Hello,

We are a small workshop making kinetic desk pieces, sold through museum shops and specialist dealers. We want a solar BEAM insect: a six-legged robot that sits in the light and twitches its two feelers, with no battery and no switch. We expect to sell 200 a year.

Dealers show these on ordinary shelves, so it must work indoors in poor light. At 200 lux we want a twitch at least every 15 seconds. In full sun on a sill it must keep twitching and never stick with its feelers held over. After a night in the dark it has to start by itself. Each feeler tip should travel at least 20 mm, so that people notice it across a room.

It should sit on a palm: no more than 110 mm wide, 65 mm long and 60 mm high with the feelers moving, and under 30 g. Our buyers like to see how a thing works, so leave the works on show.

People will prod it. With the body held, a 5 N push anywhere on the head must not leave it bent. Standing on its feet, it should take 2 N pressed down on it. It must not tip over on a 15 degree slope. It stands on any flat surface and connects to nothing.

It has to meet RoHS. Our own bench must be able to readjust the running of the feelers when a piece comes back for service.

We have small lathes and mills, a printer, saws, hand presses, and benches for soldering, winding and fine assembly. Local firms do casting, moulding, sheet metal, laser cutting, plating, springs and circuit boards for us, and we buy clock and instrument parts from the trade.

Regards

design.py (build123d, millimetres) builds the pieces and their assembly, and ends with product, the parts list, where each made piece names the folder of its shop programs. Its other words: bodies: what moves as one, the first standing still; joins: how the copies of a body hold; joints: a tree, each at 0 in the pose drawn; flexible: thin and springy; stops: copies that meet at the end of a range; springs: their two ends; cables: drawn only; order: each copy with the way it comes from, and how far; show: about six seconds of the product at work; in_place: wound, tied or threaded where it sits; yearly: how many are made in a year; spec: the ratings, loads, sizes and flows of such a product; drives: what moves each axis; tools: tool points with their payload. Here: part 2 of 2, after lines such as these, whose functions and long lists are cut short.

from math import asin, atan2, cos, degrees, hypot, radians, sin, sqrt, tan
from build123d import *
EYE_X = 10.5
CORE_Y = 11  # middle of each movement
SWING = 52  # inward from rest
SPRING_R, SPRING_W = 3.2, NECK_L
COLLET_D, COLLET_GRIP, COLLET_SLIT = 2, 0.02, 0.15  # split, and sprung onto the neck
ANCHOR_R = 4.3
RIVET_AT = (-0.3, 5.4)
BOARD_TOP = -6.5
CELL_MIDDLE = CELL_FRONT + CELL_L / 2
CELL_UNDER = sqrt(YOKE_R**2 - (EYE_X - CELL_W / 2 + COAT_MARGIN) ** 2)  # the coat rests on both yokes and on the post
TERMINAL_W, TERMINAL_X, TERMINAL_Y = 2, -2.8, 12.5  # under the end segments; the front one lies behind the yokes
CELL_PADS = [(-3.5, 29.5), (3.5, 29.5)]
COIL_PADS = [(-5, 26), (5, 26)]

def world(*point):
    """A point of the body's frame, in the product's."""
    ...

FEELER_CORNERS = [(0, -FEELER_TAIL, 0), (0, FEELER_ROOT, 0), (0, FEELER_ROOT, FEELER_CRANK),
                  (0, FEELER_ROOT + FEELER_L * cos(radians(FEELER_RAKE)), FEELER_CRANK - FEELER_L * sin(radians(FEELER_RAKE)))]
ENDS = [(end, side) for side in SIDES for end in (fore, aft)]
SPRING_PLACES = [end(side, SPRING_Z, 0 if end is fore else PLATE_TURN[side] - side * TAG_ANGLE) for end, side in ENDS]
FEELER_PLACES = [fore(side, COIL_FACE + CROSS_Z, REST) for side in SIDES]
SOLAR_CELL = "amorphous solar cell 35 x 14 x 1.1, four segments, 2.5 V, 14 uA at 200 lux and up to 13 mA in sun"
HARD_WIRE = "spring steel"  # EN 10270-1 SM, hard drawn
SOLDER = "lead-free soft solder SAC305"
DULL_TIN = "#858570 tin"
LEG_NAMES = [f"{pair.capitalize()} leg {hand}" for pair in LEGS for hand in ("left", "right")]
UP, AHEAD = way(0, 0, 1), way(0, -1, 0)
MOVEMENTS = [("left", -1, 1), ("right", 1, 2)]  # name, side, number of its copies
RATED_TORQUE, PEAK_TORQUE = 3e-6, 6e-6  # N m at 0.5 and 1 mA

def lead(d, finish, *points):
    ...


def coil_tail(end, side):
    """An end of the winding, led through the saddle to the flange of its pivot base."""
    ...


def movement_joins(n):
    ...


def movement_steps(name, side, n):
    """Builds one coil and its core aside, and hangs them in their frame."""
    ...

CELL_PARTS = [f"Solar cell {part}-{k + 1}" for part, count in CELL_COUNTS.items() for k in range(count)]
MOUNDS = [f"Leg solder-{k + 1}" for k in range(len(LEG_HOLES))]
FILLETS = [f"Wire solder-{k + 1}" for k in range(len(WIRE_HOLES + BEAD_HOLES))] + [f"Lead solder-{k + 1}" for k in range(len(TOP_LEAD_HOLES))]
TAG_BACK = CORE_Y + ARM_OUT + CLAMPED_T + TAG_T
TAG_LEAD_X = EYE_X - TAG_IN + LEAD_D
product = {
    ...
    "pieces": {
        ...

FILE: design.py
        **{name: {"folder": name.lower().replace(" ", "_"), "material": HARD_WIRE, "finish": DULL_TIN} for name in ("Head tie", "Head stay", "Cell post", *LEG_NAMES)},
        "Board": {"folder": "board", "material": "FR4", "finish": "#c4813c plastic"},
        "Capacitor": {"bought": "electrolytic capacitor 270 uF 6.3 V, 6.3 x 11, leakage under 2 uA at 2.2 V", "material": "aluminium", "finish": "#34383a plastic", "grams": 0.5},
        "Bead diode": {"bought": "glass bead diode 1N5059, SOD-57", "material": "sintered glass", "finish": "#e6dfc4 plastic", "grams": 0.15},
        "Timing capacitor": {"bought": "tantalum bead capacitor 1 uF 35 V, 10%, in black shrink sleeve", "material": "epoxy", "finish": "#22261f plastic", "grams": 0.2},
        "Nose solder": {"bought": f"{SOLDER}, bead", "material": "solder", "finish": "#8c918a tin", "grams": 0.12},
        "Toe solder": {"bought": f"{SOLDER}, drop", "material": "solder", "finish": "#625e50 tin", "grams": 0.014},
        "Leg solder": {"bought": f"{SOLDER}, mound on a leg", "material": "solder", "finish": "#9a9c94 tin", "grams": 0.045},
        "Anchor solder": {"bought": f"{SOLDER}, drop on a finger", "material": "solder", "finish": "#9a9c94 tin", "grams": 0.007},
        "Wire solder": {"bought": f"{SOLDER}, fillet on a wire", "material": "solder", "finish": "tin", "grams": 0.01},
        "Lead solder": {"bought": f"{SOLDER}, fillet on a lead", "material": "solder", "finish": "tin", "grams": 0.005},
        "Locking lacquer": {"bought": "screw-locking lacquer, alkyd resin", "material": "resin", "finish": "#c8402c paint", "grams": 0.01},
        "Cell glue": {"bought": "flexible epoxy resin, blob", "material": "resin", "finish": "#a8843c plastic", "grams": 0.04},
        "Post glue": {"bought": "flexible epoxy resin, dab", "material": "resin", "finish": "#a8843c plastic", "grams": 0.02},
        "Solar cell glass": {"bought": SOLAR_CELL, "material": "glass", "finish": "clear", "grams": 1.1},
        "Solar cell silicon": {"bought": SOLAR_CELL, "material": "silicon", "finish": "#475656 plastic", "grams": 0.005},
        "Solar cell pad": {"bought": SOLAR_CELL, "material": "copper", "finish": "gold", "grams": 0.002},
        "Solar cell link": {"bought": SOLAR_CELL, "material": "copper", "finish": "gold", "grams": 0.004},
        "Solar cell back coat": {"bought": SOLAR_CELL, "material": "epoxy", "finish": "#1e2022 plastic", "grams": 0.05},
        "Solar cell terminal": {"bought": SOLAR_CELL, "material": "copper", "finish": "tin", "grams": 0.003},
    },
    "bodies": {
        "body": [],
        **{f"{name} coil": [f"{piece}-{n}" for piece in ("Coil former", "Coil winding", "Feeler", "Balance weight")]
           + [f"{piece}-{k}" for piece in ("Coil saddle", "Pivot base", "Pivot", "Hairspring collet") for k in (2 * n - 1, 2 * n)] for name, _, n in MOVEMENTS},
    },
    "joins": [
        ["Frame-1", "Frame-2", "solder"], *movement_joins(1), *movement_joins(2),
        *[[f"{name}-1", "Board-1", "solder"] for name in (*LEG_NAMES, "Cell post", "Capacitor", "Bead diode", "Timing capacitor")],
        *[[copy, "Board-1", "solder"] for copy in MOUNDS + FILLETS],
        *[[mound, f"{name}-1", "solder"] for mound, name in zip(MOUNDS, LEG_NAMES)],
        ["Toe solder-1", "Front leg left-1", "solder"], ["Toe solder-2", "Front leg right-1", "solder"],
        *[["Cell glue-1", copy, "glue"] for copy in ("Frame-1", "Frame-2", "Solar cell back coat-1")],
        *[["Post glue-1", copy, "glue"] for copy in ("Cell post-1", "Solar cell back coat-1")],
        *[[copy, "Solar cell back coat-1" if "terminal" in copy else "Solar cell glass-1", "glue"] for copy in CELL_PARTS[1:]],  # laid down by the cell's maker
    ],
    "joints": [{"name": f"{name} feeler", "type": "hinge", "on": "body", "moves": f"{name} coil",
                "at": world(side * EYE_X, CORE_Y, 0), "axis": AHEAD * side, "range": [0, SWING]} for name, side, _ in MOVEMENTS],
    # At the inner stops the tips stand 3 apart, 3.5 degrees each; the wires are trued to that on a gauge
    "stops": [{"joint": f"{name} feeler", "at": at, "between": [f"Coil former-{n}", f"Stop pin-{k}"]}
              for name, _, n in MOVEMENTS for at, k in ((0, 2 * n - 1), (SWING, 2 * n))],
    # Each collet is turned on its neck until the spring is wound on by 50 degrees at rest; the spring is drawn as wound
    "springs": [{"copy": f"Hairspring-{k + 1}", "from": ["body", (place * Pos(0, ANCHOR_R, SPRING_W / 2)).position],
                 "to": [f"{MOVEMENTS[k // 2][0]} coil", (place * Pos(0, COLLET_D / 2, SPRING_W / 2)).position]} for k, place in enumerate(SPRING_PLACES)],
    "drives": [{"joint": f"{name} feeler", "by": [f"Core magnet-{n}", f"Coil winding-{n}"], "rated": RATED_TORQUE, "peak": PEAK_TORQUE, "speed": 600} for name, _, n in MOVEMENTS],
    "tools": [{"on": f"Feeler-{n}", "at": (FEELER_PLACES[n - 1] * Pos(*FEELER_CORNERS[-1])).position, "payload_kg": 0} for _, _, n in MOVEMENTS],
    # One rail: the solar cell, 2.5 V and 14 uA at 200 lux, 3.5 V and up to 13 mA in sun, charges the 270 uF capacitor through the white (+)
    # and the black (-) lead. A stroke comes every 11 s at 200 lux, every 4 s at 500, once a second at a window and twice in sun.
    # Both coils are in series, 0.95 to 1.6 mA for 0.14 to 0.23 s, switched by Q1: red lead, left tag, rear spring, coil, front spring,
    # zero lever, the joined frames, and out through the right movement to the blue lead. The left winding starts at its rear base and
    # the right one at its front base, so the feelers swing in mirror. There is no brake, encoder or stop button: shade stops it.
    # A dab of glue, not drawn, holds each cell lead to the back coat beside its terminal
    "cables": [
        lead(1, "white plastic", ((TERMINAL_X, CELL_MIDDLE + TERMINAL_Y, CELL_UNDER - 0.5), (-0.7, 1, 0)), ((-6, 47, CELL_UNDER - 0.6), (-0.6, 1, -0.2)),
             ((-8.2, 49.4, 4), (-0.1, 0, -1)), ((-7, 45, 0.3), (0.4, -1, -0.1)), ((-4, 35, -0.8), (0.1, -1, -0.1)), ((*CELL_PADS[0], BOARD_TOP), (0, 0, -1))),
        lead(0.6, "black plastic", ((TERMINAL_X, CELL_MIDDLE - TERMINAL_Y, CELL_UNDER - 0.3), (1, 0.6, 0)), ((1.5, 22, 6.5), (0.6, 1, -0.5)),
             ((3.5, 27.5, 0), (0, 0.5, -1)), ((*CELL_PADS[1], BOARD_TOP), (0, 0, -1))),
        lead(0.6, "red plastic", ((-TAG_LEAD_X, TAG_BACK, RIVET_AT[1]), (0.3, 1, 0)), ((*COIL_PADS[0], BOARD_TOP), (0, 0, -1))),
        lead(0.6, "blue plastic", ((TAG_LEAD_X, TAG_BACK, -RIVET_AT[1]), (0, 1, 1)), ((6.5, 25, -2.5), (-1, 0.6, 0)), ((*COIL_PADS[1], BOARD_TOP), (0, 0, -1))),
        *[coil_tail(end, side) for end, side in ENDS],
    ],
    # What is "poured" is run in with an iron or dabbed on, and each wire and lead is soldered as it is put in
    "order": [
        {"put": ["Board-1"]},
        {"put": ["Front leg left-1", "Front leg right-1"], "from": -UP, "travel": 6},
        {"put": [f"{name}-1" for name in LEG_NAMES[2:]], "from": UP, "travel": 6},
        {"put": [*MOUNDS, "Toe solder-1", "Toe solder-2"], "in_place": "poured"},
        {"put": ["Capacitor-1", "Bead diode-1", "Timing capacitor-1", "Cell post-1"], "from": UP, "travel": 8},
        {"group": "head", "steps": [
            {"put": ["Frame-1"]},
            {"put": ["Frame-2"], "from": [1, 0, 0], "travel": 10},
            {"put": ["Nose solder-1"], "in_place": "poured"},
            {"put": ["Head tie-1", "Head tie-2", "Head stay-1", "Head stay-2"], "from": -AHEAD, "travel": 15},
            *[step for movement in MOVEMENTS for step in movement_steps(*movement)]]},
        {"put": ["@head"], "from": UP, "travel": 20},
        {"put": FILLETS, "in_place": "poured"},
        {"put": ["Cell glue-1", "Post glue-1"], "in_place": "poured"},
        {"put": CELL_PARTS, "from": UP, "travel": 10},
    ],
    "show": [{"move": {"left feeler": angle, "right feeler": angle}, "seconds": seconds}
             for _ in range(4) for angle, seconds in ((SWING, 0.25), (SWING, 0.15), (0, 0.45), (0, 0.65))],
    "spec": {
        "grams": 27,
        "volts": 2.5,
        "use": "indoor",
        "loads": [{"joint": f"{name} feeler", "newton_metres": PEAK_TORQUE} for name, *_ in MOVEMENTS],
    },
}
